We want a small table tennis ball launcher for children from about six up, and for beginners who have nobody to play with. It should hold fifteen normal 40 mm balls (2.7 g each) and send one out every 4 to 6 seconds. Standing on the table 1 m from a standard net (152.5 mm high), it has to clear the net and land on the far half. No aiming controls: they can turn the whole thing by hand.

Keep it under 350 mm tall, within 200 by 200 mm on the table, and under 700 g with batteries. It runs on AA cells, ten hours to a set, or on 5 V from a USB lead with a 3.5 x 1.35 mm barrel plug. Kids will pick it up by the top, full of balls, so it mustn't come apart in their hands. They will also jam balls and poke fingers into the feed, and that mustn't hurt them or break anything. It's for indoor use and has to pass EN 71-1 and IEC 62115.

This is a cheap product, and we plan on 50,000 a year. We're an ordinary toy maker: moulding, toolmaking, printing, assembly and packing in house, with the usual outside suppliers for pressed, turned and wire parts, rubber, foam, textiles, motors, electrical parts and cartons.

The designer's answer:

**What the shot and the queue demand**

1. **Ball speed: 5 m/s at 26 degrees.** The ball leaves with its centre about 82 mm above the table. To clear the net it must be 152.5 + 20 − 82 = 90 mm higher after 1 m. Without drag, that takes 3.9 m/s at 26 degrees. At 5 m/s the range is 25 × sin 52° / 9.81 = 2.0 m, which lands on the far half and leaves something for drag. The ball then carries ½ × 0.0027 × 5² = 0.034 J.

2. **A spiral queue.** Fifteen balls in a straight tube stand 600 mm high, far over the limit. A loose tub is low enough, but balls bridge over its outlet, so it needs a stirrer. A ramp round a column needs no drive. On a path radius of 45 mm, touching balls lie about 51 degrees apart. The ramp, its top section and the funnel turn through 3 × 180 + 72 + 62 = 674 degrees, which holds thirteen balls, and two more stand in the drop. A pitch of 75 mm gives a slope of 15 degrees.

3. **A spring striker, not spinning wheels.** Wheels of 40 mm must turn at about 2,400 rpm for 5 m/s. They run all the time beside an open port, and the feed still needs its own slow drive. A striker needs one slow cam, and that cam can time the feed too.

**Storing and releasing the blow**

4. **Striker and main spring.** A snail cam pushes the striker's finger through 60 degrees and lets it slip off. The spring has 0.6 mm wire, 5 mm outside diameter and 50 coils, so about 0.31 N/mm. On a 15 mm crank it stretches by 14.5 mm, from 2.0 to 6.5 N, and stores 4.2 × 14.5 = 61 N mm, or 0.061 J, without initial tension. A little over half of that must reach the ball. The hammer meets the ball 6 degrees before the arm lands on a rubber sleeve, which also takes a shot without a ball. A finger pushed deep into the port can reach the hammer, and bare acetal would strike it with up to 0.061 J plus what initial tension adds, so the hammer's face is 3 mm of soft rubber, on a rail that slides in from the side.

5. **One motor and four gear stages.** The cocked striker holds 93 N mm. At its 16 mm finger that is 5.8 N, at most 18 mm from the cam's axis: 0.105 N m. The feed adds about 0.02. A 130 can motor, rated at 0.7 mN m, gives 0.7 × 832 × 0.9⁴ = 0.38 N m through three stages of 10:55 and one of 10:50. Straight off the cells the cam would turn once in 4.0 s at 6.4 V, and in more than 6 s below about 4.3 V, so a step-up and step-down regulator holds the motor at 5 V. At 9,750 rpm the cam then turns once in 832 × 60 / 9,750 = 5.1 s.

6. **A slip clutch at the last gear.** Stalled, the motor would put about 1.7 N m on the cam. Two sprung teeth in the output gear click out of the cam's hub at about 0.27 N m, twice what the cam needs. At that torque the output teeth carry 0.27 / 0.0175 = 15 N, about 20 MPa in acetal.

**Letting one ball through without trapping a finger**

7. **Springs move the gate; the cam only holds one of them back.** A rocker has two claws: the lower one carries the queue, and the upper one slips between the first two balls as the lower one lets go. Driven straight from a 5 mm eccentric, a jammed claw could press with 0.27 / 0.005 = 54 N at the follower, and over 25 N at either claw's tip. So a light spring shuts the gate and a stronger one opens it, with an estimated force under 4 N at the claws. If something is in the way, the gate waits and the cam runs on.

**A tower that moulds, plugs together and can be lifted**

8. **Three identical half turns.** A spiral of nearly two turns overlaps itself and can't leave a two-part mould. A half turn can, with a helical parting, and one tool makes all three. The height is 170.5 for the post, 3 × 37.5 for the ramps and 22 for the top: 305 mm.

9. **Keyed click joints.** Each spigot has three lands with a bead 0.25 mm high, which clicks into the ring above; a key sets the angle. The launcher with fifteen balls weighs 0.64 × 9.81 = 6.3 N. I expect a joint to part at about 25 N.

**A base that carries everything on one tray**

10. **Tray first, shell last.** Chute, gearbox and electrics all sit on the tray, so they can be wired and tried in the open. The shell, held by four screws from below, carries the cap and the tower. Five feet put the tipping edge 53 mm from the centre; four on the same circle would give 46.

11. **Four AA cells in series, 6 V.** They lie flat in a bay under the tray, behind a door with a captive M3 screw. Only a cell's pip can reach a plus contact, so a reversed cell makes no circuit. The barrel socket's break contact parts the cells when the USB lead is in. One resettable fuse guards the motor's circuit, another the cells.

**Making it**

At 50,000 a year, injection moulding suits every plastic piece: 21 tools.

- *ABS, for stiff and visible pieces:* tray, shell, cap, door, ramp sections, top section, funnel, chute, drop guide, gearbox frame, two covers and motor strap. Walls are mostly 1.7 to 2 mm, with 0.6 degrees of draft, and 3 where steel shuts on steel. Tray and shell need one slide each, for the switch panel and the port.
- *Acetal, for what slides or springs:* gears, cam, striker, gate and gate lever. Most run greased on steel pins. The cam has its own 9.6 mm journal and carries the output gear; the first pinion sits on the motor's shaft.
- *Coiled steel wire:* three close-wound springs. Their initial tension isn't set yet. It adds to the blow, the cam's torque and the claw force, so it must be agreed with the spring maker and counted into those sums before release.
- *Cut rubber tube, 70 Shore A:* the bumper.
- *Cut rubber profile, 40 Shore A:* the hammer's face.
- *Bought:* motor, regulator board, switch, socket, fuses, capacitor, connector, battery contacts, five pins, the door's screw and insert, and 21 tapping screws of one size, 2.6 x 10.

**Leads**

There are eight 26 AWG leads, and moulded clips hold four of them. The motor's two end in a keyed plug, so the gearbox comes out without unsoldering and can't be connected backwards. The connector comes with crimped leads; all other ends are soldered by hand.

**Order of assembly**

1. Press the pinion on the motor and solder on the capacitor and the plug's leads. Slide the rubber face into the hammer.
2. Stand the 3 mm pins in the frame; add bumper, striker, cam, gate, gate lever and springs, with grease on the levers' pins and the cam; close the striker cover.
3. Turn the frame over; fit the 2 mm pins and the gears, grease them, and close the gear cover. Add motor and strap.
4. Fit insert, contacts, socket, switch, fuses, regulator and receptacle to the tray, then solder and clip the leads.
5. Screw on the chute, then the gearbox, and plug in the motor. Slide in the drop guide from the front.
6. Lower the shell and screw it from below; screw on the cap.
7. Fit cells and door. The user plugs on the funnel, three ramps and the top section.

For service, lift off the tower, then undo the cap and the shell.

**Check against the brief**

- *Fifteen balls:* met, thirteen on the spiral and two in the drop.
- *A ball every 4 to 6 s:* met, 5.1 s. The regulator holds the motor at 5 V on fresh cells, tired cells and USB alike; its losses are counted in the ten hours.
- *Over the net from 1 m, onto the far half:* to be tested; it depends on how much of the spring's energy reaches the ball through the hammer's rubber face.
- *Height under 350 mm:* met, 305.
- *Within 200 by 200 mm:* met, about 160 wide and 172 deep. The ramp overhangs the base at the back.
- *Under 700 g:* estimated at 600 g with cells; to be weighed.
- *Ten hours to a set:* to be tested. At an estimated 0.15 A the motor takes 5 × 0.15 = 0.75 W; four 2 Ah cells at an average of 1.2 V hold 9.6 Wh, so at an assumed efficiency of 85% they last 9.6 × 0.85 / 0.75 = 10.9 hours.
- *5 V from a USB lead:* met, the socket takes a 3.5 x 1.35 mm plug and the regulator takes 3 to 9 V.
- *Lifting by the top:* to be tested, against the expected 25 N.
- *Jams and fingers:* claw force and clutch torque are to be tested. A finger pushed deep into the port can still reach the hammer, so that blow needs its own safety assessment. The hammer's rubber face must be thick enough that a blow of 0.061 J, plus what the spring's initial tension adds, doesn't hurt a child's finger; whether 3 mm will do has to be measured before release, and the face costs the ball some speed.
- *EN 71-1 and IEC 62115:* to be tested.
- *Aim by hand:* met, with no pan or tilt.
- *50,000 a year, cheap:* the processes suit the volume; not costed. The 21 tools, the hand soldering and the regulator's board are the items to watch.

design.py (build123d, millimetres) builds the pieces and their assembly, and ends with product, the parts list, where each made piece names the folder of its shop programs. Its other words: bodies: what moves as one, the first standing still; joins: how the copies of a body hold; joints: a tree, each at 0 in the pose drawn; after: joints that move first; loose: taken away before the rest moves; stops: copies that meet at the end of a range; couples: gears, screws, belts and cables; followers: pushed along until they touch; springs: their two ends; cables: drawn only; order: each copy with the way it comes from, and how far; show: about six seconds of the product at work; prop: only held or worked on; carries: the load of its use; yearly: how many are made in a year; spec: the ratings, loads, sizes and flows of such a product; drives: what moves each axis; tools: tool points with their payload. Part 1 of 3:

FILE: design.py
"""Table tennis ball launcher: a spiral gravity feeder on a conical base that holds a cam-drawn spring striker."""
import math
from functools import cache

from build123d import *


# ---- General
BALL_D = 40  # ITTF 40+ ball
PASSAGE_R = 22  # trough and chute are 44 clear, the funnel's throat 43.7
WALL = 1.8
DRAFT, SHUT_OFF = 0.6, 3  # draft on walls, and where the mould shuts steel on steel
SCREW_D, SCREW_L = 2.6, 10  # one tapping screw throughout the housing
PILOT_D, CLEAR_D, BOSS_D, WELL_D = 2.15, 3.0, 5.4, 6.0  # its pilot at the mouth, clear hole, boss and well

# ---- Base cone; the port faces -y
CONE_R, CONE_ANGLE = 81, 8.8  # radius at table level, and the slope of the side
BASE_TOP, CAP_ROUND = 139, 3
SHELL_WALL, SEAM_GAP, TONGUE_STEP, TONGUE_H = 2, 0.2, 0.75, 2
LOWER_SEAM = [(0, 25), (43, 18.5), (92, 30), (140, 23), (180, 25)]  # degrees from the port, height of each crest and trough
UPPER_SEAM = [(0, 114.5), (12, 116), (20, 118.3), (30, 120.5), (42, 122), (55, 123), (70, 123.5)]  # x, height
PORT_W, PORT_H, PORT_Z, PORT_EDGE = 46, 56, 83.5, 0.7
LEDGE_Z, LEDGE_R, NECK_STEP, NECK_WALL = 132, 52, 1.95, 1.7  # the shell's neck and ledge lie under the cap
CAP_SCREWS = [(0, -54), (0, 54)]
TOWERS = [(x, y) for x in (-38.5, 38.5) for y in (-33, 33)]  # they tie the shell to the tray
TOWER_Z, TOWER_D, TOWER_DRAFT = 80, 9, 1

# ---- Tray
FLOOR_Z, FLOOR_R = 7, 63
BAND_OUT, BAND_IN, BAND_LOW, BAND_WAVE = 0.8, 0.6, 11, 0.6  # rim outside and inside the shell's edge; lowest edge, and its share of the seam's wave
BAND_TURN = [(-2.6, -0.6, (0.5, 0.9)), (-0.4, 1.3, (0.8, 0.5)), (0.45, 4, (0.95, 0.1))]  # its rounded edge: out, up, and the inward normal
FOOT_COUNT, FOOT_CIRCLE, FOOT_D, FOOT_ROUND, FOOT_WALL = 5, 65.5, 10, 3, 1.6
PANEL_X, PANEL_W, PANEL_Z, PANEL_TOP = 76.4, 37, 12.5, 34  # flat for the switch and the socket
SWITCH_Y, SOCKET_Y, CONTROL_Z = -7.5, 9.5, 21.5
CLIP_AT, CLIP_GAP, CLIP_D, CLIP_TOP = (44, -14), 1, 2.4, 18  # a pair of posts that holds the cells' leads
PLUG_AT, PLUG_LEDGE, POCKET_H, POCKET_WALL, POCKET_PLAY, LEAD_WAY = (46, 15), 15.5, 6, 1.2, 0.25, 3  # pocket for the motor's receptacle
BRACE_T, BRACE_TOP = 1.2, 24  # ribs that steady the gearbox's rear posts
REGULATOR_AT, REGULATOR_CLIP, REGULATOR_CLIP_TOP = (38.5, -1), 6.5, 14  # posts press on the faces and ends of the regulator's board
COLLAR_H, COLLAR_WALL, COLLAR_PLAY = 2.5, 1.2, 0.15  # the collar round its foot

# ---- Cell bay, for four IEC LR6 (AA) cells of 49.2 to 50.5
CELL_D, CELL_L, CELL_PITCH = 14.3, 50.3, 14.8
CELL_Z, BAY_X, BAY_Y, BAY_ROOF = 16.3, 30, 28.5, 23.8
DOOR_X, DOOR_FRONT, DOOR_BACK, DOOR_SLIDE, DOOR_PLAY = 32, -35.8, 30.3, 2.8, 0.3
DOOR_SCREW, DOOR_EAR_W = (0, 36), 9
DOOR_TAB_X, DOOR_TAB_W, DOOR_TAB_L, DOOR_TAB_T, DOOR_TAB_PLAY = 22, 7, 2.3, 1.6, 0.2
GRIP_RIBS, GRIP_W, GRIP_T, GRIP_H = (16, 19, 22), 18, 1.2, 0.6
DIVIDER_T, DIVIDER_H = 1.1, 3.5
SLIT_T, LIP_T, GROOVE_PLAY = 1, 1.2, 0.2  # each contact slides up a groove between the end wall and two lips
PLUS_GAP, MINUS_GAP = 6.4, 9  # between the lips: only a cell's pip reaches the plus contact (IEC 60086-5), and the cell stops short of the closed coil
MARK_Y, MARK_L, MARK_W, MARK_DEEP = 17, 6, 1.2, 0.3  # polarity signs, sunk in the roof
CAPTIVE_D, CAPTIVE_L, CAPTIVE_NECK, CAPTIVE_THREAD, CAPTIVE_HEAD, CAPTIVE_HEAD_H = 3, 10, 2.3, 3.5, 5.6, 2.4  # the door's M3 screw
CAPTIVE_HOLE, CAPTIVE_ROOM = 2.5, 0.3  # its thread is driven once through the door's hole, and then can't fall back
INSERT_D, INSERT_L, INSERT_FLOOR = 4, 4, 0.9

# ---- Tower
PATH_R, PITCH = 45, 75  # the balls' path round the column
COLUMN_Y, DROP_Y = PATH_R / 2, -PATH_R / 2
RING_H = PITCH / 2
POST_TOP, TOWER_TOP, RAMP_COUNT = 170.5, 305, 3
JOINT_ANGLE = 28  # where the sections meet, and half a turn on
COLUMN_R, COLUMN_ROUND = 19.7, 0.6
BORE_R, SPIGOT_BORE_R, SPIGOT_H, SPIGOT_PLAY, SPIGOT_TAPER = 17.9, 16.2, 9, 0.3, 1  # bore and spigot
LAND_COUNT, LAND_SWEEP = 3, 14  # lands that centre each spigot in its bore; the ring bows between them
BEAD_Z, BEAD_H, BEAD_FLAT, BEAD_RAMP = 6.6, 0.25, 0.4, 15  # a bead on each land clicks into a groove, on and off at about 25 N
CRUSH_COUNT, CRUSH_D, CRUSH_GRIP, FUNNEL_PLAY = 3, 1.4, 0.1, 0.1  # ribs that make the funnel's seat 0.2 tight
COLUMN_CLEAR_R = COLUMN_R + 0.25
KEY_W, KEY_H, KEY_PLAY = 5, 6, 0.25
FEED_D = 2.6
TROUGH_WALL, RIM_R, LIP_ROUND, RIM_ROUND = 1.9, 71.8, 1.2, 0.6
WINDOW_FIRST, WINDOW_STEP, WINDOW_COUNT = 27, 42, 4
OUTER_WINDOW, INNER_WINDOW = (51.2, 65.8, 34, 2.5), (25.6, 40.8, 30, 3)  # inner radius, outer radius, degrees, corner
WINDOW_DRAFT, JOINT_GAP, JOINT_STOCK, RING_LAP = 2, 0.4, 3, 6  # the last: degrees by which the ring's crease runs past the trough
RIM_TAB_H, RIM_TAB_SWEEP, FLOOR_TAB_W, FLOOR_TAB_SWEEP, TAB_PLAY = 2.8, 3.6, 8, 4.5, 0.25  # lugs that carry the end of the section above
TOP_SWEEP, TOP_RING_H = 72, TOWER_TOP - POST_TOP - RAMP_COUNT * RING_H
CUP_RIM_R, CUP_TILT, CUP_WINDOW_R, CUP_WINDOW_FLARE, CUP_SPINE, CUP_BAR = 26.3, 12, 21.2, 30, 8.5, 3.5
CUP_WEB_Y, CUP_WEB_T, CUP_WEB_H, DEEP_WEB_Y, DEEP_WEB_H = -2.5, 1.4, 7.5, 2.5, 15.5
TOP_WINDOWS = [(OUTER_WINDOW, 8), (OUTER_WINDOW, 49), (INNER_WINDOW, 42)]
CUP_PIPS, PIP_D, PIP_H, CUP_LAP = (215, 265, 320), 2.4, 1.6, 24
RAMP_PIPS, RAMP_PIP_H = (7, 80, 153), 0.8
FUNNEL_PITCH, FUNNEL_DRAFT, FUNNEL_R, FUNNEL_RIM_R, FUNNEL_SEAT = 100, 1.5, 24, 28.4, 10
LUG_DROP = 0.3
FUNNEL_RIM = [(-75, 173), (-36, 170.6), (32, 179)]  # x, height of the rim's top
RIB_ANGLE, RIB_AT, RIB_LEAN, RIB_D, RIB_SEAT = 234, 25.1, 0.9, 4, 3
GUARD_ANGLE, GUARD_LOBES = 226.5, [(-6.5, 167.5, 7), (-1, 166.5, 10.3), (7.5, 167.5, 7)]  # along the rim, height, radius
CLAW_SLOT, CLAW_TOP = 13, 135.5  # room for the gate's claws

# ---- Chute and drop guide
LAUNCH_ANGLE = 26
SEAT_Y, SEAT_Z = -13, 54.6  # centre of the chute's round end
CHUTE_TOP, CHUTE_GAP, CHUTE_LIP, GUIDE_FLANGE, GUIDE_TOP = 93.5, 0.6, 3.5, 2, 128
CHUTE_SCREWS, CHUTE_FOOT_Z, CHUTE_PEG_D = [(-12, -44), (12, -44)], 36, 3.4
WING_FRONT, WING_BACK, WING_W = -57, -13.5, 3.6
GUIDE_SCREWS, GUIDE_EAR_D = [(-28.8, DROP_Y), (28.8, DROP_Y)], 7
SEAT_BALL = (-11, 54.1)  # where a ball comes to rest
STRIKER_SLOT_Z, CLAW_BRIDGE, ARCH_DEEP, ARCH_H = 37.5, (103, 117), 11, 8

# The gearbox's pieces are drawn with their shafts along z: (x, y, z) there is (y, z, x) of the product.
# ---- Gearbox housing
ACROSS = Location(Plane.YZ)
COVER_IN, PARTITION, GEAR_COVER_IN = -13.5, 9, 27.4
GEAR_FLOOR, MOTOR_FACE = PARTITION + WALL, GEAR_COVER_IN + WALL
FRAME_FOOT, FRAME_FRONT, FRAME_WALL = 30, 11, 1.7
FRAME_OUTLINE = [(FRAME_FRONT, FRAME_FOOT, 2), (63, FRAME_FOOT, 4), (63, 60, 20), (49.5, 130, 8), (12, 130, 10), (1.8, 116, 5), (1.8, 104, 4), (FRAME_FRONT, 97, 3)]
CHAMBER_OUTLINE = [(FRAME_FRONT + 0.5, 76, 10), (19, 54.5, 12), (49.8, 54.5, 16), (49.8, 129.8, 20.5), (8.2, 129.8, 20.5), (8.2, 101, 8), (FRAME_FRONT + 0.5, 96, 8)]
STRIKER_SCREWS, STRIKER_DOWELS = [(14, 32.6), (58.5, 72), (13.6, 126.6)], [(47, 32.6), (53.5, 110)]
GEAR_SCREWS, GEAR_DOWELS = [(15.5, 60.8), (50.8, 86), (24, 130.3)], [(45, 57.7), (44.5, 124.5)]
DOWEL_D, DOWEL_L, LONG_DOWEL_L, DOWEL_PLAY = 2.8, 3, 8, 0.15  # the striker cover's dowels enter before any pin
COVER_EARS, FRAME_EAR, EAR_W, EAR_Z, EAR_T = [(-21, 23), (-21, 52)], (34, 47), 8, 33, 2.5  # x, y of the product
EARS = [*COVER_EARS, FRAME_EAR]
GUSSET_T, GUSSET_H = 1.6, 12
TOE_Y, TOE_W, TOE_PLAY, TOE_SEAT = 21, 8, 0.2, 3  # the frame's front foot, which stands in a socket on the cell bay
END_PLAY, BORE_PLAY, GEAR_PLAY, SEAT_PLAY, PIN_SEAT, PIN_FLOOR, LEAD_IN = 0.25, 0.14, 0.12, 0.11, 3, 1.2, 0.9

# ---- Gear train
CAM_AT, STRIKER_AT, GATE_AT = (29, 109), (30, 85), (5.5, 110)
FINE, COARSE, SHIFT, BACKLASH, DEDENDUM = 0.5, 0.7, 0.4, 0.26, 1.35  # modules; the pinions' shift, the wheels' backlash and the root's depth, in modules
MESH_IN = 0.1  # the pins stand this much closer than the pitch circles, since the load parts the gears by their play
PINION_GRIP = 0.04  # on the motor's knurled shaft
MOTOR_ADDENDUM = 0.6  # in modules: the motor's pinion has short teeth, to pass through the seat of the motor's boss
MOTOR_TEETH, PINION_TEETH, WHEEL_TEETH, OUTPUT_TEETH = 10, 10, 55, 50
RATIO = WHEEL_TEETH / MOTOR_TEETH * (WHEEL_TEETH / PINION_TEETH) ** 2 * OUTPUT_TEETH / PINION_TEETH  # 832 to 1
MOTOR_RPM = 9750  # at work, on the regulator's 5 V
FIRST_PIN_ANGLE, SECOND_PIN_ANGLE, MOTOR_ANGLE = -80, -90, 180
WHEEL_W, WEB_T, PINION_W, LAST_PINION_W, OUTPUT_W, MOTOR_PINION_W = 2.4, 1.4, 3.4, 4.4, 3.6, 4.5
GEAR_BOSS_D, WHEEL_RIM, THRUST_RIB_L, THRUST_RIB_T = 4.7, 1.4, 15, 1.3
GEAR_START = GEAR_FLOOR + 2
SMALL_PIN_D, LARGE_PIN_D, GEAR_PIN_L, LEVER_PIN_L = 2, 3, 18, 24
GEAR_PIN_Z, LEVER_PIN_Z = GEAR_FLOOR - 0.7, COVER_IN + 0.4
CLUTCH_R, NOTCH_COUNT, BEAM_T, BEAM_L, BEAM_GAP = 4.7, 6, 1.4, 24, 1.4  # the slip clutch: a notched hub between two toothed beams
DETENT_LIFT, DETENT_TIP, DETENT_FLANK, DETENT_PLAY = 0.6, 0.9, 35, 0.06

# ---- Striker, cam, gate and springs
LEVER_T, HUB_D, ARM_HALF = 3, 6.2, 3
HAMMER_AT, HAMMER_FACE, HAMMER_BACK, HAMMER_L, HAMMER_W = 46, 3.2, 7, 10, 9
FACE_T, RAIL_NECK_T, RAIL_NECK_H, RAIL_T, RAIL_H, RAIL_GRIP = 3, 1.6, 2.6, 2.4, 5, 0.1  # the hammer's face, 40 Shore A, and the rail that holds it
FACE_SEAT = FACE_T - HAMMER_FACE
OVERRUN, SWING = 6, 60  # the hammer's travel past the ball, and its whole swing
FINGER_L, FINGER_ROOT, FINGER_ANGLE, CRANK_R, CRANK_ANGLE = 16, 4.2, 113, 15, 2  # angles with the arm hanging straight down
FINGER_BACK, FINGER_TIP = 6.8, 2.2
BUMPER_DOWN, BUMPER_D, BUMPER_L, BUMPER_GRIP = 17, 12, 11, 0.5  # 70 Shore A; a shot without a ball sinks 1.5 into it
PAD_L, PAD_T, ARM_BACK = 12, 2, 6  # the arm's flange, which lands on the bumper, and its back behind that
POST_D, HOOK_D, CRANK_W = 3.8, 3, 6.6
POST_SUNK, POST_PLAY, POST_SPARE, BLOW_SPARE = 1.2, 0.5, 2, 9  # the posts end in the cover, which keeps the hooks on; degrees beyond their swing, and beyond the bumper
LOBE_R, LOBE_FLANK, LOBE_FLANK_R, LOBE_ROOT_R, LOBE_T, CAM_RIM = 18, (9.8, 2.6), 8.8, 6.2, 4, 1.3
ECCENTRIC_R, THROW, THROW_ANGLE, ECCENTRIC_W = 10.8, 5, -20, 4.7
CAM_FACE, JOURNAL_D, CAM_BORE, STUB_D, STUB_BORE = -2.2, 9.6, 5, 5.2, 2.6  # where the lobe meets the eccentric; the cam runs in the frame, and its stub in the cover
GATE_T, HUB_STEP, GATE_LEVER_T = 7, 0.3, 2.6
FOLLOWER_L, FOLLOWER_FACE, FOLLOWER_ROOT_W, FOLLOWER_TIP_W, LUG_W = 26.5, 2.2, 7.4, 3.4, 3.4
LOWER_BOW, LOWER_TIP, UPPER_BOW, UPPER_TIP = (-6, -14.5), (-22, -20), (-2.6, 9), (-12.5, 11.5)  # each claw as it stands fully in
CLAW_W, CLAW_ROOT_W, CLAW_BAR_D, CLAW_BAR_L = 3.4, 4.5, 2.8, 10
GATE_POST_R, GATE_POST_ANGLE, LEVER_POST_R, LEVER_POST_ANGLE = 8.6, 70, 12.2, -95  # with the gate shut
MAIN_ANCHOR, GATE_ANCHOR, LEVER_ANCHOR, SPRING_PLANE = (55.5, 36.5), (45.3, 122.7), (49.7, 99.5), -10
ANCHOR_RIB_T, ANCHOR_RIB_L = 1.4, 4.4
MAIN_SPRING = dict(wire=0.6, outer=5, active_coils=50, free_length=39.5)
# The cam drives no claw. The gate spring shuts the gate and the stronger lever spring opens it, each with under 4 N at the claws;
# the eccentric only holds the lever back. A ball or a finger in the way stops the gate, and the cam runs on.
GATE_SPRING = dict(wire=0.45, outer=4.2, active_coils=36, free_length=23.5)
LEVER_SPRING = dict(wire=0.55, outer=5, active_coils=32, free_length=26)
CAM_POSE, LOBE_LIFTS, LOBE_DROPS = 215, 334, 230  # direction of the lobe's tip as drawn, where it meets the finger, and where it lets go

# ---- Motor mount
CRADLE_H, STRAP_W, STRAP_T, STRAP_SCREW, STRAP_WINDOW = 8, 8, 1.6, 11.5, (15.4, 6.6)
COVER_CLIP_AT, COVER_CLIP_H = (23, 64), 6  # a pair of posts that holds the motor's leads

# ---- Bought units
MOTOR_D, MOTOR_FLATS, MOTOR_L, MOTOR_CAP, MOTOR_TAB_L, MOTOR_TAB_AT = 20.1, 15.1, 25, 5, 3, 6.6  # 130 can motor
MOTOR_SHAFT_D, MOTOR_SHAFT_L, MOTOR_BOSS_D, MOTOR_BOSS_H = 2, 9, 6.1, 1.6
SWITCH_L, SWITCH_W, SWITCH_RIM, SWITCH_CUT_L, SWITCH_CUT_W, SWITCH_DEPTH, SWITCH_TILT = 15, 10.5, 1.5, 13.5, 8.5, 10.5, 11
SWITCH_TAB_W, SWITCH_TAB_L, SWITCH_TAB_PITCH = 2.8, 6, 5
SOCKET_NECK, SOCKET_FLATS, SOCKET_L, SOCKET_FLANGE, SOCKET_FLANGE_H, SOCKET_DEEP = 8, 7.3, 12, 10.2, 1.5, 9  # for a 3.5 x 1.35 barrel plug
SOCKET_TAG_L, SOCKET_TAG_PITCH, SOCKET_NUT, SOCKET_NUT_H = 5, 2.6, 10, 2
LEAD_D, FUSE_D, FUSE_T, CAPACITOR_D, CAPACITOR_T, WIRE_D = 0.5, 7, 3, 5, 2.2, 1.3
BOARD_L, BOARD_H, BOARD_T, BOARD_PITCH, BOARD_HOLE, PARTS_L, PARTS_H, PARTS_T = 18, 11, 1.2, 5.08, 9.5, 9, 5.5, 3  # the regulator's board, its solder holes, and the room its components take
STRIP_T, CONTACT_W, CONTACT_H, DIMPLE_D, DIMPLE_H = 0.3, 11.5, 12.5, 5.4, 1.4  # slide-in contacts for AA cells
COIL_WIRE, COIL_BASE, COIL_TOP, COIL_TURNS, COIL_FREE, COIL_PRESS = 0.55, 7.4, 4, 4, 9.5, 0.3  # 1.1 N/mm: 4 N on the shortest cell, 5.5 N on the longest
TAG_W, TAG_L, SHORT_TAG_L, TAG_FORK, TAG_PLAY, TAG_BARB = 3.6, 8.5, 4.5, 1, 0.1, 0.4
PLUG_W, PLUG_T, PLUG_L, PLUG_IN, PLUG_KEY, PLUG_PITCH, RECEPTACLE_L, RECEPTACLE_WALL = 5.8, 3.6, 8, 4.5, 0.6, 2, 10, 0.9  # keyed two-pole connector

ON_FLOOR = (Align.CENTER, Align.CENTER, Align.MIN)
HANGING = (Align.CENTER, Align.CENTER, Align.MAX)


# ================================================================ shared features
def tan(degrees):
    return math.tan(math.radians(degrees))


def polar(r, degrees, about=(0, 0)):
    return about[0] + r * math.cos(math.radians(degrees)), about[1] + r * math.sin(math.radians(degrees))


def bearing(a, b):
    return math.degrees(math.atan2(b[1] - a[1], b[0] - a[0]))


def turned(point, degrees, about=(0, 0)):
    return polar(math.hypot(*point), bearing((0, 0), point) + degrees, about)


def peg(at, d, root, tip, draft=DRAFT):
    """A boss or a core pin along z: d across at its root, narrowing toward its tip."""
    plane = Plane((*at, root), x_dir=(1, 0, 0), z_dir=(0, 0, math.copysign(1, tip - root)))
    length = abs(tip - root)
    return Solid.make_cone(d / 2, d / 2 - length * tan(draft), length, plane) if draft else Solid.make_cylinder(d / 2, length, plane)


def pegs(places, d, root, tip, draft=DRAFT):
    return [peg(at, d, root, tip, draft) for at in places]


def root_d(tip_d, length, draft=DRAFT):
    return tip_d + 2 * length * tan(draft)


def drafted(sketch, root, tip, draft=DRAFT):
    """A sketch raised along z: true to size at its root, narrowing toward its tip."""
    solids = []
    for face in sketch.faces():
        face = face if face.normal_at().Z > 0 else Face(face.outer_wire()).mirror(Plane.XY)
        solid = Solid.extrude(face, (0, 0, abs(tip - root)))
        if draft:
            solid = solid.draft(solid.faces().filter_by(Plane.XY, reverse=True), Plane.XY, draft)
        solids.append(Pos(0, 0, root) * (solid if tip > root else solid.mirror(Plane.XY)))
    return solids[0] if len(solids) == 1 else Compound(solids)


def oblong(x0, x1, y0, y1, corner=0):
    with BuildSketch(mode=Mode.PRIVATE) as outline:
        with Locations(((x0 + x1) / 2, (y0 + y1) / 2)):
            RectangleRounded(abs(x1 - x0), abs(y1 - y0), corner) if corner else Rectangle(abs(x1 - x0), abs(y1 - y0))
    return outline.sketch


def block(x0, x1, y0, y1, root, tip, draft=0, corner=0):
    return drafted(oblong(x0, x1, y0, y1, corner), root, tip, draft)


def rounded(corners, grow=0):
    """A polygon of (x, y, corner radius), anticlockwise, grown all round."""
    with BuildSketch(mode=Mode.PRIVATE) as outline:
        Polygon(*[c[:2] for c in corners], align=None)
        for x, y, r in corners:
            if r:
                fillet(outline.vertices().sort_by_distance((x, y, 0))[0], r)
        if grow:
            offset(amount=grow, kind=Kind.INTERSECTION)
    return outline.sketch


def screw_well(at, mouth, seat, draft):
    """A hollow tower that leads a screw from the mouth to the seat: its outside, and what is cored out of it."""
    floor = seat - math.copysign(WALL, seat - mouth)
    well = root_d(WELL_D, abs(floor - mouth), draft)
    inside = mouth + math.copysign(WALL / 2, seat - mouth)
    return peg(at, well + 3, inside, seat, draft), [peg(at, well, mouth, floor, draft), peg(at, CLEAR_D, floor, seat, 0)]


# ================================================================ base
def cone_r(z):
    return CONE_R - z * tan(CONE_ANGLE)


def cone(inset, z0, z1):
    return Solid.make_cone(cone_r(z0) - inset, cone_r(z1) - inset, z1 - z0, Plane((0, 0, z0), x_dir=(0, 1, 0), z_dir=(0, 0, 1)))


def wavy(place):
    """A closed curve round the base, one wave from each crest to the next trough; place gives its radius and height from the seam's height."""
    knots = [(-90 - away, z) for away, z in LOWER_SEAM[:0:-1]] + [(-90 + away, z) for away, z in LOWER_SEAM]
    waves = []
    for (a0, z0), (a1, z1) in zip(knots, knots[1:]):
        stations = [(a0 + (a1 - a0) * k / 5, *place(z0 + (z1 - z0) * (1 - math.cos(math.pi * k / 5)) / 2)) for k in range(6)]
        tangents = [(*polar(r * math.radians(a1 - a0) / 5, a + 90), 0) for a, r, _ in stations[::5]]
        waves.append(Edge.make_spline([(*polar(r, a), z) for a, r, z in stations], tangents, parameters=list(range(6)), scale=False))
    return Wire(waves)


def skinned(*runs):
    """The solid inside runs of such curves, each run lofted smoothly; the first and the last curve are flat."""
    runs = [[wavy(place) for place in run] for run in runs]
    faces = [face for run in runs for face in Shell.make_loft(run, ruled=len(run) == 2).faces()]
    solid = Solid(Shell([Face(runs[0][0]), *faces, Face(runs[-1][-1])])).fix()
    return solid if solid.volume > 0 else Solid(solid.wrapped.Reversed())


def band(inset):
    """The tray's skin from the floor up to the seam, in three runs: bowl, rounded edge, upright band."""
    def low(seam):
        return BAND_LOW + BAND_WAVE * (seam - LOWER_SEAM[1][1])

    def edge(out, up, part):
        return lambda s: (cone_r(s) + out - inset * part[0], low(s) + up + inset * part[1])

    def floor(s):
        return FLOOR_R - inset * 0.3, FLOOR_Z + inset

    def rim(s):
        return cone_r(s) + BAND_OUT - (BAND_OUT + BAND_IN) * inset / WALL, s

    turn = [edge(*station) for station in BAND_TURN]
    return [floor, turn[0]], turn, [turn[-1], rim]


def above_upper_seam(lift, reach=1):
    wave = [(-x, z + lift) for x, z in UPPER_SEAM[:0:-1]] + [(x, z + lift) for x, z in UPPER_SEAM]
    edge, level, top = wave[-1][0] + reach, wave[-1][1], POST_TOP + 40
    with BuildSketch(Plane.XZ, mode=Mode.PRIVATE) as side:
        with BuildLine():
            Spline(wave)
            Polyline(wave[-1], (edge, level), (edge, top), (-edge, top), (-edge, level), wave[0])
        make_face()
    return Solid.extrude(Pos(0, -CONE_R - reach, 0) * side.sketch.face(), (0, 2 * (CONE_R + reach), 0))


def port_opening(grow=0, outside=30):
    """The port, drawn out toward -y with draft."""
    flare = 2 * (grow + outside * tan(1))
    with BuildSketch(mode=Mode.PRIVATE) as slot:
        SlotOverall(PORT_H + flare, PORT_W + flare, rotation=90)
    return Plane((0, 3 - cone_r(PORT_Z) - outside, PORT_Z), x_dir=(-1, 0, 0), z_dir=(0, 1, 0)).location * drafted(slot.sketch, 0, outside + 20, 1)


def shell_bottom(reach=CONE_R + 5):
    """What lies under the shell's wavy edge and round its tongue."""
    rings = [lambda s: (reach, 0), lambda s: (reach, s + SEAM_GAP), lambda s: (cone_r(s) - TONGUE_STEP, s + SEAM_GAP),
             lambda s: (cone_r(s) - TONGUE_STEP - 0.05, s - TONGUE_H), lambda s: (FLOOR_R, s - TONGUE_H), lambda s: (FLOOR_R - 3, 5)]
    return skinned(*zip(rings, rings[1:]))


def ledge_opening():
    with BuildSketch(mode=Mode.PRIVATE) as opening:
        Circle(LEDGE_R)
        with Locations(*TOWERS):
            Circle(TOWER_D / 2 + 1.2, mode=Mode.SUBTRACT)
        with Locations(*CAP_SCREWS):
            Circle(BOSS_D / 2 + 1.6, mode=Mode.SUBTRACT)
        fillet(opening.vertices(), 2)
    return drafted(opening.sketch, LEDGE_Z - WALL - 0.5, LEDGE_Z + 0.5, 0)


def shell_cores():
    """The towers' hollows and all pilot holes."""
    bottom = TOWER_Z + SCREW_L + 1
    return pegs(TOWERS, TOWER_D - 3, LEDGE_Z, bottom, TOWER_DRAFT) + pegs(TOWERS, PILOT_D, TOWER_Z, bottom) + pegs(CAP_SCREWS, PILOT_D, LEDGE_Z, LEDGE_Z - SCREW_L)


def make_shell():
    with BuildPart() as room:
        add(cone(SHELL_WALL, 0, LEDGE_Z - WALL - 2))
        add(above_upper_seam(-WALL), mode=Mode.SUBTRACT)
        add(cone(NECK_STEP + NECK_WALL, PORT_Z, LEDGE_Z - WALL))
    with BuildPart() as shell:
        add(cone(0, FLOOR_Z, LEDGE_Z))
        add(above_upper_seam(0), mode=Mode.SUBTRACT)
        add(cone(NECK_STEP, PORT_Z, LEDGE_Z))
        add(room.part, mode=Mode.SUBTRACT)
        add(port_opening(), mode=Mode.SUBTRACT)
        skin = shell.faces().filter_by(GeomType.CONE).sort_by(SortBy.AREA)[-1]
        fillet(skin.inner_wires()[0].edges(), PORT_EDGE)
        add(shell_bottom(), mode=Mode.SUBTRACT)
        add(panel_relief(), mode=Mode.SUBTRACT)
        add(ledge_opening(), mode=Mode.SUBTRACT)
        add(pegs(TOWERS, TOWER_D, LEDGE_Z - WALL / 2, TOWER_Z, TOWER_DRAFT))
        add(pegs(CAP_SCREWS, BOSS_D - 0.4, LEDGE_Z - WALL / 2, LEDGE_Z - SCREW_L - 1.4))
        add(shell_cores(), mode=Mode.SUBTRACT)
    return shell.part


def panel_relief():
    """The shell's tongue stops short of the switch panel."""
    return block(FLOOR_R, CONE_R + 2, -PANEL_W / 2 - 1, PANEL_W / 2 + 1, 0, PANEL_TOP) & under_lower_seam(SEAM_GAP + 0.1)


def under_lower_seam(lift):
    rings = [lambda s: (CONE_R + 5, 0), lambda s: (CONE_R + 5, s + lift), lambda s: (FLOOR_R, s + lift), lambda s: (FLOOR_R - 3, 5)]
    return skinned(*zip(rings, rings[1:]))


def tray_feet():
    return [polar(FOOT_CIRCLE, 360 / FOOT_COUNT * k) for k in range(FOOT_COUNT)]


def foot(at, inset):
    with BuildPart(mode=Mode.PRIVATE) as stud:
        add(peg(at, root_d(FOOT_D - 2 * inset, 18 - inset, 1.5), 18 + inset, inset, 1.5))
        fillet(stud.edges().sort_by(Axis.Z)[0], FOOT_ROUND - inset)
    return stud.part


def tray_room(inset=WALL):
    """The bowl inside the tray's skin, standing well proud of the rim."""
    runs = band(inset)
    return skinned(*runs, [runs[-1][-1], lambda s: (FLOOR_R, 45)])


def panel_pod(inset):
    return block(FLOOR_R - 6 - inset, PANEL_X - inset + (0.15 if inset else 0.4), -PANEL_W / 2 + inset, PANEL_W / 2 - inset, PANEL_TOP + inset, PANEL_Z + inset, DRAFT, 2.5 - inset)


def door_outline(grow=0, slide=0):
    x, ear, back = DOOR_X + grow, DOOR_EAR_W / 2 + grow, DOOR_BACK + grow + slide
    tip, front, r = DOOR_SCREW[1] + ear + slide, DOOR_FRONT - grow, 1.5 + grow
    return rounded([(-x, front, r), (x, front, r), (x, back, r), (ear, back, 1), (ear, tip, 3), (-ear, tip, 3), (-ear, back, 1), (-x, back, r)])


def cell_x(k):
    return (k - 1.5) * CELL_PITCH


def panel_holes(inner=PANEL_X - WALL - 0.4, outer=PANEL_X + 3):
    """Cut-outs for the rocker switch and the barrel socket."""
    with BuildSketch(mode=Mode.PRIVATE) as holes:
        with Locations((SOCKET_Y, CONTROL_Z)):
            Circle(SOCKET_NECK / 2 + 0.1)
            Rectangle(SOCKET_NECK + 1, SOCKET_FLATS + 0.2, mode=Mode.INTERSECT)
        with Locations((SWITCH_Y, CONTROL_Z)):
            Rectangle(SWITCH_CUT_L + 0.2, SWITCH_CUT_W)
    return ACROSS * drafted(holes.sketch, inner, outer, 0)


def tray_wells():
    return [screw_well(at, FLOOR_Z, TOWER_Z, TOWER_DRAFT) for at in TOWERS] + [screw_well(at, FLOOR_Z, CHUTE_FOOT_Z, TOWER_DRAFT) for at in CHUTE_SCREWS]


def door_tab_windows(top):
    y = DOOR_FRONT - DOOR_TAB_L - 0.5
    return [block(x - DOOR_TAB_W / 2 - DOOR_PLAY, x + DOOR_TAB_W / 2 + DOOR_PLAY, y, -BAY_Y - WALL - 0.4, FLOOR_Z + WALL - DOOR_TAB_PLAY, top) for x in (-DOOR_TAB_X, DOOR_TAB_X)]


def plus_side(k):
    """The end wall that a cell's plus pole faces."""
    return 1 if k % 2 else -1


CONTACT_PLACES = [(k, -1, 1) for k in range(4)] + [(k, 1, 2) for k in (0.5, 2.5)]  # cell, end wall, poles


def contact_width(poles):
    return CONTACT_W + (poles - 1) * CELL_PITCH


def tag_slits():
    return [block(cell_x(k) - TAG_W / 2, cell_x(k) + TAG_W / 2, side * BAY_Y, side * (BAY_Y - SLIT_T), BAY_ROOF - 0.5, BAY_ROOF + WALL + 0.5) for k, side, _ in CONTACT_PLACES]


def contact_grooves():
    """A ledge on each end wall, with a groove for each contact and a gap between the lips for each pole."""
    bottom, lean, face = BAY_ROOF - CONTACT_H, CONTACT_H * tan(DRAFT), BAY_Y - SLIT_T - LIP_T
    with BuildPart(mode=Mode.PRIVATE) as ledges:
        add([block(-BAY_X - 1, BAY_X + 1, side * face, side * (BAY_Y + 1), BAY_ROOF, bottom, DRAFT) for side in (-1, 1)])
        for k, side, poles in CONTACT_PLACES:
            half = contact_width(poles) / 2 + GROOVE_PLAY + lean
            add(block(cell_x(k) - half, cell_x(k) + half, side * (BAY_Y - SLIT_T - lean), side * (BAY_Y + 2), bottom, BAY_ROOF, DRAFT), mode=Mode.SUBTRACT)
        for k in range(4):
            for side in (-1, 1):
                half = (PLUS_GAP if side == plus_side(k) else MINUS_GAP) / 2 + lean / 2
                add(block(cell_x(k) - half, cell_x(k) + half, side * (face - 1), side * BAY_Y, bottom, BAY_ROOF, DRAFT), mode=Mode.SUBTRACT)
    return ledges.part


def polarity_marks():
    with BuildSketch(mode=Mode.PRIVATE) as marks:
        for k in range(4):
            with Locations((cell_x(k), -MARK_Y), (cell_x(k), MARK_Y)):
                Rectangle(MARK_L, MARK_W)
            with Locations((cell_x(k), plus_side(k) * MARK_Y)):
                Rectangle(MARK_W, MARK_L)
    return drafted(marks.sketch, BAY_ROOF, BAY_ROOF + MARK_DEEP, 0)


CAPTIVE_POCKET = FLOOR_Z + WALL + CAPTIVE_THREAD + CAPTIVE_ROOM
INSERT_TOP = CAPTIVE_POCKET + INSERT_FLOOR + INSERT_L
PILOT_END = EAR_Z + EAR_T - SCREW_L - 0.6


def captive_way(grow, root, tip):
    """The room in which the loosened screw slides along with the door."""
    (x, y), r = DOOR_SCREW, CAPTIVE_D / 2 + CAPTIVE_ROOM + grow
    return block(x - r, x + r, y - r, y + r + DOOR_SLIDE, root, tip, DRAFT, r - 0.2)


def post_braces():
    """Ribs from the gearbox's rear posts to the cell bay, and to the nearest tower."""
    runs = [(COVER_EARS[1], (COVER_EARS[1][0], BAY_Y + WALL / 2)), (FRAME_EAR, TOWERS[-1])]
    return [Location(a, bearing(a, b)) * block(0, math.dist(a, b), -BRACE_T / 2 - 0.15, BRACE_T / 2 + 0.15, FLOOR_Z + WALL - 0.5, BRACE_TOP, DRAFT) for a, b in runs]


def toe_socket(grow, root, tip, draft):
    return block(PARTITION - grow, GEAR_FLOOR + grow, TOE_Y - TOE_W / 2 - grow, TOE_Y + TOE_W / 2 + grow, root, tip, draft)


def receptacle_outline(grow=0):
    x, y = PLUG_T / 2 + RECEPTACLE_WALL + grow, PLUG_W / 2 + RECEPTACLE_WALL + grow
    return oblong(-x, x, -y, y, 0.4)


def plug_pocket():
    """The receptacle is pressed between six ribs onto a ledge; its leads leave under that, toward the switch."""
    floor, top = FLOOR_Z + WALL, PLUG_LEDGE + POCKET_H
    x, y = (size / 2 + RECEPTACLE_WALL + (CRUSH_D - CRUSH_GRIP) / 2 for size in (PLUG_T, PLUG_W))
    with BuildPart(mode=Mode.PRIVATE) as pocket:
        add(drafted(receptacle_outline(POCKET_PLAY + POCKET_WALL + 0.15), floor - 0.5, top))
        add(drafted(receptacle_outline(POCKET_PLAY), top, PLUG_LEDGE), mode=Mode.SUBTRACT)
        add(drafted(receptacle_outline(-0.5), PLUG_LEDGE, floor), mode=Mode.SUBTRACT)
        add(block(0, PLUG_W, -LEAD_WAY / 2, LEAD_WAY / 2, top, floor, DRAFT), mode=Mode.SUBTRACT)
        for at in [(0, -y), (0, y), *[(side * x, end * (LEAD_WAY + CRUSH_D + 0.4) / 2) for side in (-1, 1) for end in (-1, 1)]]:
            add([peg(at, CRUSH_D, PLUG_LEDGE, top - 1.5, 0), peg(at, CRUSH_D, top - 1.5, top - 0.5, 20)])
    return Pos(*PLUG_AT) * pocket.part


def clip_posts(at, across, root, tip):
    return pegs([polar(side * (CLIP_GAP + CLIP_D) / 2, across, at) for side in (-1, 1)], CLIP_D, root, tip)


def regulator_seat():
    """The regulator's board is pressed down into a collar, between posts at its faces and its ends."""
    floor, end = FLOOR_Z + WALL, (BOARD_L + CLIP_D) / 2 - CRUSH_GRIP
    top, x, y = floor + COLLAR_H, BOARD_T / 2 + COLLAR_PLAY, BOARD_L / 2 + COLLAR_PLAY
    with BuildPart(mode=Mode.PRIVATE) as seat:
        add(block(-x - COLLAR_WALL, x + COLLAR_WALL, -y - COLLAR_WALL, y + COLLAR_WALL, floor - 0.5, top, DRAFT))
        add(block(-x, x, -y, y, top, floor, DRAFT), mode=Mode.SUBTRACT)
        add(clip_posts((0, 0), 0, floor - 0.5, top))
        add(pegs([(0, -end), (0, end)], CLIP_D, floor - 0.5, REGULATOR_CLIP_TOP))
        for side in (-1, 1):
            add(clip_posts((0, side * REGULATOR_CLIP), 0, floor - 0.5, REGULATOR_CLIP_TOP))
    return Pos(*REGULATOR_AT) * seat.part


def bay(grow, bottom, top):
    """The cell bay, BAY_X by BAY_Y each way at its roof."""
    grow += (BAY_ROOF - bottom) * tan(DRAFT)
    return block(-BAY_X - grow, BAY_X + grow, -BAY_Y - grow, BAY_Y + grow, bottom, top, DRAFT, 0.6 + grow)


def tray_cores():
    """The wells, the gearbox posts' pilots, and the way and the insert's seat for the door's screw."""
    seat = INSERT_TOP - INSERT_L
    door = [captive_way(0.05, FLOOR_Z + WALL, CAPTIVE_POCKET), peg(DOOR_SCREW, CAPTIVE_D + CAPTIVE_ROOM, CAPTIVE_POCKET, seat, 0), peg(DOOR_SCREW, INSERT_D, seat, INSERT_TOP, 0)]
    return [core for _, cores in tray_wells() for core in cores] + pegs(EARS[1:], PILOT_D + 0.8, FLOOR_Z, PILOT_END) + pegs(EARS, PILOT_D, EAR_Z, PILOT_END) + door


def panel_flat():
    """The face that switch and socket seat on."""
    return block(PANEL_X, PANEL_X + 40, -PANEL_W / 2 - 2, PANEL_W / 2 + 2, PANEL_Z - 2, PANEL_TOP)


def make_tray():
    inner, roof = FLOOR_Z + WALL, BAY_ROOF + WALL
    outside, inside = band(0), band(WALL)
    with BuildPart() as pod:
        add(panel_pod(0))
        add(under_lower_seam(-0.1), mode=Mode.INTERSECT)
        add(tray_room(WALL / 2) & block(0, PANEL_X - WALL - 0.5, -PANEL_W, PANEL_W, 0, 50), mode=Mode.SUBTRACT)
    with BuildPart() as fittings:
        add(drafted(door_outline(DOOR_PLAY + WALL, DOOR_SLIDE), inner - 0.5, inner + WALL, 0))
        add(bay(WALL, inner, roof))
        add([captive_way(WALL - 0.2, inner, CAPTIVE_POCKET + WALL), peg(DOOR_SCREW, 2 * INSERT_D, inner, INSERT_TOP)])
        add(block(-BRACE_T / 2, BRACE_T / 2, BAY_Y + WALL / 2, DOOR_SCREW[1], inner, INSERT_TOP - 0.5, DRAFT))
        add([tower for tower, _ in tray_wells()])
        add([peg(at, root_d(BOSS_D + 0.2, EAR_Z - root), root - 0.6, EAR_Z) for at, root in zip(EARS, (roof, inner, inner))])
        add(post_braces())
        add(peg((0, SEAT_Y), CHUTE_PEG_D + 3, roof - 0.5, roof + 3))
        add(toe_socket(TOE_PLAY + POCKET_WALL + 0.3, roof - 0.5, roof + TOE_SEAT, DRAFT))
        add(toe_socket(TOE_PLAY + TOE_SEAT * tan(5), roof + TOE_SEAT, roof, 5), mode=Mode.SUBTRACT)
        add([*clip_posts(CLIP_AT, 90, inner - 0.5, CLIP_TOP), plug_pocket(), regulator_seat()])
    with BuildPart() as tray:
        add(skinned(*outside, [outside[-1][-1], inside[-1][-1]], *[run[::-1] for run in inside[::-1]]))
        add([foot(at, 0) - tray_room(WALL / 2 + 0.1) for at in tray_feet()])
        add(pod.part)
        add(panel_pod(WALL), mode=Mode.SUBTRACT)
        add([foot(at, FOOT_WALL) for at in tray_feet()], mode=Mode.SUBTRACT)
        add([panel_flat(), panel_holes()], mode=Mode.SUBTRACT)
        add(fittings.part)
        add(drafted(door_outline(DOOR_PLAY, DOOR_SLIDE), FLOOR_Z - 1, inner, 0), mode=Mode.SUBTRACT)
        add(bay(0, FLOOR_Z, BAY_ROOF), mode=Mode.SUBTRACT)
        add(contact_grooves())
        reach = BAY_Y - SLIT_T - LIP_T / 2
        add([block(x - DIVIDER_T / 2, x + DIVIDER_T / 2, -reach, reach, BAY_ROOF, BAY_ROOF - DIVIDER_H, 1) for x in (-CELL_PITCH, 0, CELL_PITCH)])
        add([polarity_marks(), *tag_slits(), *door_tab_windows(inner + WALL + 1), *tray_cores()], mode=Mode.SUBTRACT)
        add(peg((0, SEAT_Y), CHUTE_PEG_D + 0.3, roof + 3, roof, 1), mode=Mode.SUBTRACT)
    return tray.part


def make_battery_door():
    top = FLOOR_Z + WALL
    with BuildPart() as door:
        add(drafted(door_outline(), FLOOR_Z, top, 0))
        for x in (-DOOR_TAB_X, DOOR_TAB_X):
            add(block(x - DOOR_TAB_W / 2, x + DOOR_TAB_W / 2, DOOR_FRONT - DOOR_TAB_L, DOOR_FRONT + 2, top, top + DOOR_TAB_T, 3, 0.6))
        add([block(-GRIP_W / 2, GRIP_W / 2, y - GRIP_T / 2, y + GRIP_T / 2, FLOOR_Z, FLOOR_Z - GRIP_H, 10, 0.5) for y in GRIP_RIBS])  # thumb grip
        add(peg(DOOR_SCREW, CAPTIVE_HOLE, FLOOR_Z, top, 0), mode=Mode.SUBTRACT)
    return door.part


def key_bar(z, play, x0, x1):
    """The key's outline, drawn out along x."""
    half, top = KEY_W / 2 + play, z + KEY_H + play
    lean = (KEY_H + 1) * tan(SHUT_OFF)
    return ACROSS * drafted(rounded([(-half - lean, z - 1, 0), (half + lean, z - 1, 0), (half, top, 0.8), (-half, top, 0.8)]), x0, x1, 0)


def bore_r(up):
    """A ring's bore, so far above its lower edge."""
    return BORE_R - up * tan(SPIGOT_TAPER)


def bead(z, play=0):
    """The section of a bead on a spigot that stands at z, or with end play that of its groove, as (radius, height)."""
    flat, ramp = BEAD_FLAT / 2 + play, BEAD_H / tan(BEAD_RAMP)
    return [(bore_r(BEAD_Z + up) + out, z + BEAD_Z + up) for up, out in ((-flat - ramp, 0), (-flat, BEAD_H), (flat, BEAD_H), (flat + ramp, 0))]


def spigot(z):
    """The taper spigot, with its beaded lands, and the key on top of a column ring; the key lies toward -x."""
    with BuildPart(mode=Mode.PRIVATE) as land:
        with BuildSketch(Plane.XZ):
            Polygon((SPIGOT_BORE_R, z), (BORE_R, z), *bead(z), (bore_r(SPIGOT_H) - SPIGOT_PLAY - 0.2, z + SPIGOT_H - 0.2), (SPIGOT_BORE_R, z + SPIGOT_H - 0.2), align=None)
        revolve(axis=Axis.Z, revolution_arc=LAND_SWEEP)
    with BuildPart(mode=Mode.PRIVATE) as top:
        add(peg((0, 0), 2 * (BORE_R - SPIGOT_PLAY), z, z + SPIGOT_H, SPIGOT_TAPER))
        chamfer(top.edges().sort_by(Axis.Z)[-1], 0.5)
        with PolarLocations(0, LAND_COUNT, -LAND_SWEEP / 2):
            add(land.part)
        add(key_bar(z, 0, -COLUMN_R - 1, -SPIGOT_BORE_R) & peg((0, 0), 2 * (COLUMN_R - RING_H * tan(DRAFT)) - 0.25, z - 0.5, z + SPIGOT_H, SPIGOT_TAPER))
    return top.part


def column_bore(bottom, top):
    """The inside of a ring, which steps in under the spigot; the core strips out of its shallow groove."""
    with BuildPart(mode=Mode.PRIVATE) as bore:
        with BuildSketch(Plane.XZ):
            Polygon((0, bottom - 3), (BORE_R + 0.5, bottom - 3), (BORE_R + 0.5, bottom), (bore_r(1), bottom + 1), *bead(bottom, 0.05), (bore_r(top - 3 - bottom), top - 3), (SPIGOT_BORE_R, top - 1),
                    (SPIGOT_BORE_R - 0.2, top + SPIGOT_H + 1), (0, top + SPIGOT_H + 1), align=None)
        revolve(axis=Axis.Z)
    return bore.part.rotate(Axis.Z, -90)


def key_notch(bottom):
    return key_bar(bottom, KEY_PLAY, SPIGOT_BORE_R, COLUMN_R + 0.2)


def funnel_cone(grow, z0, z1):
    """The funnel's tube, round the drop."""
    return peg((0, DROP_Y), 2 * (FUNNEL_R + grow + (z1 - BASE_TOP) * tan(FUNNEL_DRAFT)), z1, z0, FUNNEL_DRAFT)


def claw_notch():
    return block(-CLAW_SLOT / 2 - 0.5, CLAW_SLOT / 2 + 0.5, DROP_Y + PASSAGE_R - 4, DROP_Y + FUNNEL_R + 3, GUIDE_TOP - 1, CLAW_TOP, 3)


def cap_cores():
    """The funnel's seat, the notch for its rib and the two screw wells."""
    rib = polar(RIB_AT, RIB_ANGLE, (0, DROP_Y))
    wells = [core for at in CAP_SCREWS for core in screw_well(at, BASE_TOP, LEDGE_Z, 1)[1]]
    return [funnel_cone(FUNNEL_PLAY, BASE_TOP - FUNNEL_SEAT + 2, BASE_TOP), peg(rib, RIB_D + 0.8, BASE_TOP, BASE_TOP - RIB_SEAT, 2), *wells]


def cap_dome(inset, bottom=PORT_Z + 20):
    with BuildPart(mode=Mode.PRIVATE) as dome:
        add(cone(inset, bottom, BASE_TOP - inset))
        fillet(dome.edges().sort_by(Axis.Z)[-1], CAP_ROUND - inset)
    return dome.part


def post_place():
    return Location((0, COLUMN_Y, 0), JOINT_ANGLE + 180)


def make_cap():
    rib_at = FUNNEL_R - (FUNNEL_SEAT - 2) * tan(FUNNEL_DRAFT) - CRUSH_GRIP + CRUSH_D / 2
    ribs = [polar(rib_at, 360 / CRUSH_COUNT * k - 90, (0, DROP_Y)) for k in range(CRUSH_COUNT)]
    with BuildPart() as cap:
        add(cap_dome(0))
        add(cap_dome(WALL, PORT_Z), mode=Mode.SUBTRACT)
        add(above_upper_seam(SEAM_GAP), mode=Mode.INTERSECT)
        add(peg((0, COLUMN_Y), 2 * (COLUMN_R - 0.05), BASE_TOP, POST_TOP))
        add(post_place() * spigot(POST_TOP))
        add(peg((0, COLUMN_Y), 2 * BORE_R, BASE_TOP - WALL - 1, POST_TOP - 1 - WALL, SPIGOT_TAPER), mode=Mode.SUBTRACT)
        add(peg((0, COLUMN_Y), 2 * SPIGOT_BORE_R, POST_TOP + SPIGOT_H, POST_TOP - 1), mode=Mode.SUBTRACT)  # a floor closes the post, and leaves the spigot free to bow
        add(peg((0, COLUMN_Y), FEED_D, POST_TOP - 1, POST_TOP + SPIGOT_H))  # the melt enters through this stub
        add(funnel_cone(1.5, BASE_TOP - FUNNEL_SEAT + 2, BASE_TOP - WALL / 2))
        add(peg(polar(RIB_AT, RIB_ANGLE, (0, DROP_Y)), RIB_D + 3.4, BASE_TOP - WALL / 2, BASE_TOP - RIB_SEAT - 1.3, 2))
        add([peg(at, WELL_D + 2.6, BASE_TOP - WALL / 2, LEDGE_Z, 1) for at in CAP_SCREWS])
        add(cap_cores(), mode=Mode.SUBTRACT)
        add(pegs(ribs, CRUSH_D, BASE_TOP - FUNNEL_SEAT + 2, BASE_TOP - 1, FUNNEL_DRAFT))
        add(claw_notch(), mode=Mode.SUBTRACT)
    return cap.part


# ================================================================ tower
def swept(section, start, end, z, pitch=PITCH):
    """A radial section, drawn as (radius, height), screwed down round the column; at angle 0 its zero lies at z."""
    rise = pitch * (end - start) / 360
    helix = Edge.make_helix(pitch, rise, PATH_R, lefthand=True)
    solid = Solid.sweep(Plane.XZ.location * section.faces()[0], helix, is_frenet=True)
    return Location((0, 0, z - pitch * end / 360), end) * solid


def trough_section(inner_edge, outer_edge=RIM_R):
    """The half-round trough with both flanges; its zero is the top of the rim."""
    with BuildSketch(mode=Mode.PRIVATE) as section:
        with Locations((PATH_R, 0)):
            Circle(PASSAGE_R + TROUGH_WALL)
        add(oblong(0, RIM_R + 5, -40, 0), mode=Mode.INTERSECT)
        add(oblong(inner_edge, outer_edge, -TROUGH_WALL, 0))
        with Locations((PATH_R, 0)):
            Circle(PASSAGE_R, mode=Mode.SUBTRACT)
        fillet(section.vertices().filter_by(lambda v: abs(v.Y) < 0.01 and abs(abs(v.X - PATH_R) - PASSAGE_R) < 0.01), LIP_ROUND)
        fillet(section.vertices().group_by(Axis.X)[-1], RIM_ROUND)
    return section.sketch


def leaning(angle, z, y0, y1, reach=RIM_R + 5, depth=45):
    """A slab from y0 to y1 beside a radial plane, which stands at that angle at height z and leans back below it."""
    return Location((0, 0, z), angle) * Rot(-SHUT_OFF, 0, 0) * block(10, reach, y0, y1, -depth, depth)


def before_start(rim):
    return leaning(0, rim, -10, JOINT_GAP / 2)


def after_end(rim, end):
    return leaning(end, rim - PITCH * end / 360, -JOINT_GAP / 2, 10)


def column_ring(height, rim, start, end):
    """A solid ring under z = 0. Beside the trough it is widest at the flange, so that both halves of the mould draw."""
    crease, reach = -TROUGH_WALL / 2, 50  # a faint step is left where the draft turns over
    thin = COLUMN_R - reach * tan(DRAFT)
    kite = rounded([(10, crease - reach, 0), (thin, crease - reach, 0), (COLUMN_R, crease, 0), (thin, crease + reach, 0), (10, crease + reach, 0)])
    r = COLUMN_R - 0.05
    with BuildPart(mode=Mode.PRIVATE) as ring:
        add(swept(kite, start - 15, end, rim))
        Cylinder(RIM_R, height, align=HANGING, mode=Mode.INTERSECT)
        add(leaning(start, 0, -10, 0, depth=height + 5) + peg((0, 0), 22, -height, 0, 0), mode=Mode.SUBTRACT)
        add(Solid.make_cone(r, r - height * tan(DRAFT), height, Plane((0, 0, -height)), 360 - end + start).rotate(Axis.Z, end) - leaning(start, 0, 0, 10))
        Cylinder(12, height, align=HANGING)
    return ring.part


def window(kind, angle, rim):
    """A window in the trough, widening downward; rim is the height of the rim at angle 0."""
    r0, r1, span, corner = kind
    with BuildSketch(mode=Mode.PRIVATE) as outline:
        Circle(r1)
        Circle(r0, mode=Mode.SUBTRACT)
        Polygon((0, 0), polar(2 * RIM_R, angle - span / 2), polar(2 * RIM_R, angle + span / 2), align=None, mode=Mode.INTERSECT)
        fillet(outline.vertices(), corner)
        offset(amount=22 * tan(WINDOW_DRAFT))
    floor = rim - PITCH * angle / 360 - 32
    return drafted(outline.sketch, floor, floor + 35, WINDOW_DRAFT)

def joint_lugs(rim, drop=0):
    """Two lugs across the start of a section, under flange and floor; their roots end flush with it."""
    under, outer = rim - drop - TROUGH_WALL, PATH_R + PASSAGE_R + TROUGH_WALL
    floor, half, ahead = under - PASSAGE_R, FLOOR_TAB_W / 2, -1.2
    with BuildPart(mode=Mode.PRIVATE) as lugs:
        add(swept(oblong(outer - 0.9, RIM_R - 0.2, -RIM_TAB_H, 1.2), -JOINT_STOCK, RIM_TAB_SWEEP, under))
        add(swept(oblong(PATH_R - half, PATH_R + half, -1.7, 0.7), -JOINT_STOCK, ahead + FLOOR_TAB_SWEEP, floor))
        add(before_start(rim), mode=Mode.SUBTRACT)
        add(swept(oblong(outer + 0.2, RIM_R - 0.4, 0.2 - RIM_TAB_H, -TAB_PLAY), -RIM_TAB_SWEEP, 1, under))
        add(swept(oblong(PATH_R - half + 0.2, PATH_R + half - 0.2, -1.6, -TAB_PLAY), ahead - FLOOR_TAB_SWEEP, 0, floor))
    return lugs.part


RAMP_RIM = 1.4  # the rim's height over its ring's top, where a section starts


def make_ramp_section():
    with BuildPart() as trough:
        add(swept(trough_section(BORE_R + 0.8), -JOINT_STOCK, 180, RAMP_RIM))
        add([window(kind, WINDOW_FIRST + k * WINDOW_STEP, RAMP_RIM) for k in range(WINDOW_COUNT) for kind in (OUTER_WINDOW, INNER_WINDOW)], mode=Mode.SUBTRACT)
        add([before_start(RAMP_RIM), after_end(RAMP_RIM, 180)], mode=Mode.SUBTRACT)
        add(peg((0, 0), 2 * COLUMN_CLEAR_R, -0.3, 10, 0), mode=Mode.SUBTRACT)
        add(peg((0, 0), 2 * COLUMN_CLEAR_R, -RING_H + 0.3, -RING_H - 10, 0), mode=Mode.SUBTRACT)
        add(joint_lugs(RAMP_RIM))
        for angle in RAMP_PIPS:
            under = RAMP_RIM - PITCH * angle / 360 - TROUGH_WALL
            add(peg(polar(PATH_R + PASSAGE_R + TROUGH_WALL + 0.6, angle), PIP_D, under + 0.6, under - RAMP_PIP_H, 10))
    with BuildPart() as section:
        add(column_ring(RING_H, RAMP_RIM, -RING_LAP, 180 + RING_LAP))
        add(trough.part)
        add(spigot(0))
        add(column_bore(-RING_H, 0), mode=Mode.SUBTRACT)
        add(key_notch(-RING_H), mode=Mode.SUBTRACT)
    return section.part


TOP_RIM = -TOP_RING_H + RAMP_RIM + PITCH * TOP_SWEEP / 360


def cup_body(wall):
    """The cup at the head of the trough, filled: wall = 0 is the inside."""
    half = u_section(PASSAGE_R + wall, 14 - wall, 1) & oblong(0, RIM_R, -RIM_R, RIM_R)
    return Pos(PATH_R, 0, TOP_RIM) * Solid.revolve(Plane.XZ.location * half.face(), 180, Axis((0, 0, 0), (0, 0, -1)))


def under_cup_rim(lift, reach=RIM_R):
    """All that lies under the cup's sloping rim."""
    return Location((PATH_R, 0, TOP_RIM + lift), (-CUP_TILT, 0, 0)) * block(-reach, reach, -reach, reach, 0, -reach)


def cup_windows():
    """Two windows beside the cup's spine; their upper edge flares out and down."""
    edge = TOP_RIM - math.sqrt(PASSAGE_R**2 - CUP_WINDOW_R**2)
    with BuildSketch(mode=Mode.PRIVATE) as plan:
        add(oblong(PATH_R - PASSAGE_R - 1, PATH_R - CUP_SPINE / 2, -RIM_R / 2, -CUP_BAR * 2, 3))
        add(oblong(PATH_R + CUP_SPINE / 2, RIM_R, -RIM_R / 2, -CUP_BAR, 3))
    flare = peg((PATH_R, 0), 2 * (CUP_WINDOW_R + 20 * tan(CUP_WINDOW_FLARE)), edge - 20, edge + 3, CUP_WINDOW_FLARE)
    with BuildPart(mode=Mode.PRIVATE) as windows:
        add(drafted(plan.sketch, edge - 19, edge + 2, 1))
        add(flare, mode=Mode.INTERSECT)
        fillet([e for e in windows.edges().filter_by(GeomType.HYPERBOLA) if abs(abs(e.center().X - PATH_R) - CUP_SPINE / 2) < 1], 2)
    return windows.part


def top_bore():
    with BuildPart(mode=Mode.PRIVATE) as bore:
        add(column_bore(-TOP_RING_H, 10))
        add(peg((0, 0), 2 * RIM_R, -WALL, 30, 0), mode=Mode.SUBTRACT)
    return bore.part


def top_notch():
    return key_notch(-TOP_RING_H).rotate(Axis.Z, TOP_SWEEP + 180)


def column_edge():
    """What the rounding takes off the top of the column."""
    r = COLUMN_R - 0.05 - TOP_RING_H * tan(DRAFT)
    with BuildPart(mode=Mode.PRIVATE) as edge:
        with BuildSketch(Plane.XZ):
            with BuildLine():
                corner = CenterArc((r - COLUMN_ROUND + 0.2, -COLUMN_ROUND * 1.5), COLUMN_ROUND * 1.5, 10, 70)
                Polyline(corner @ 1, corner @ 1 + (-2, 0.6), (r + 2, 1), corner @ 0 + (0.6, -2), corner @ 0)
            make_face()
        revolve(axis=Axis.Z)
    return edge.part


def make_top_section():
    with BuildPart() as cup:
        add(peg((PATH_R, 0), 2 * CUP_RIM_R, TOP_RIM - 10, TOP_RIM + 10, 0))
        add(under_cup_rim(-TROUGH_WALL), mode=Mode.SUBTRACT)
        add(block(0, RIM_R + 1, 0, RIM_R, -RIM_R, RIM_R), mode=Mode.SUBTRACT)
        add(cup_body(TROUGH_WALL))
        add(under_cup_rim(0), mode=Mode.INTERSECT)
        for angle in CUP_PIPS:
            x, y = polar(PASSAGE_R + TROUGH_WALL + 0.6, angle, (PATH_R, 0))
            under = TOP_RIM - y * tan(CUP_TILT) - TROUGH_WALL
            add(peg((x, y), PIP_D, under + 0.6, under - PIP_H, 10))
        add(block(BORE_R + 0.6, PATH_R - PASSAGE_R - 0.2, CUP_WEB_Y - CUP_WEB_T / 2, CUP_WEB_Y + CUP_WEB_T / 2, TOP_RIM - 0.3, TOP_RIM - CUP_WEB_H, 1))  # web between cup and ring
        add(cup_body(0), mode=Mode.SUBTRACT)
        add(cup_windows(), mode=Mode.SUBTRACT)
        add(window(*TOP_WINDOWS[0], TOP_RIM), mode=Mode.SUBTRACT)
    with BuildPart() as trough:
        add(swept(trough_section(BORE_R + 0.8), 0, TOP_SWEEP, TOP_RIM))
        add([window(kind, angle, TOP_RIM) for kind, angle in TOP_WINDOWS] + [after_end(TOP_RIM, TOP_SWEEP)], mode=Mode.SUBTRACT)
        add(peg((0, 0), 2 * COLUMN_CLEAR_R, -TOP_RING_H + 0.3, -TOP_RING_H - 10, 0), mode=Mode.SUBTRACT)
    with BuildPart() as web:  # a second, deeper web behind the cup's
        add(block(BORE_R + 0.6, PATH_R - PASSAGE_R / 2, DEEP_WEB_Y - CUP_WEB_T / 2 - 0.15, DEEP_WEB_Y + CUP_WEB_T / 2 + 0.15, TOP_RIM - 2.4, TOP_RIM - DEEP_WEB_H, DRAFT))
        add(swept(Pos(PATH_R, 0) * u_section(PASSAGE_R + TROUGH_WALL / 2, 5, 1), -10, 30, TOP_RIM), mode=Mode.SUBTRACT)
    with BuildPart() as section:
        add(column_ring(TOP_RING_H, TOP_RIM, -CUP_LAP, TOP_SWEEP + RING_LAP))
        add(column_edge(), mode=Mode.SUBTRACT)
        add([trough.part, web.part])
        add(cup.part)
        add(top_bore(), mode=Mode.SUBTRACT)
        add(top_notch(), mode=Mode.SUBTRACT)
    return section.part


FUNNEL_START = JOINT_ANGLE + 180
FUNNEL_RIM_Z = POST_TOP + RAMP_RIM
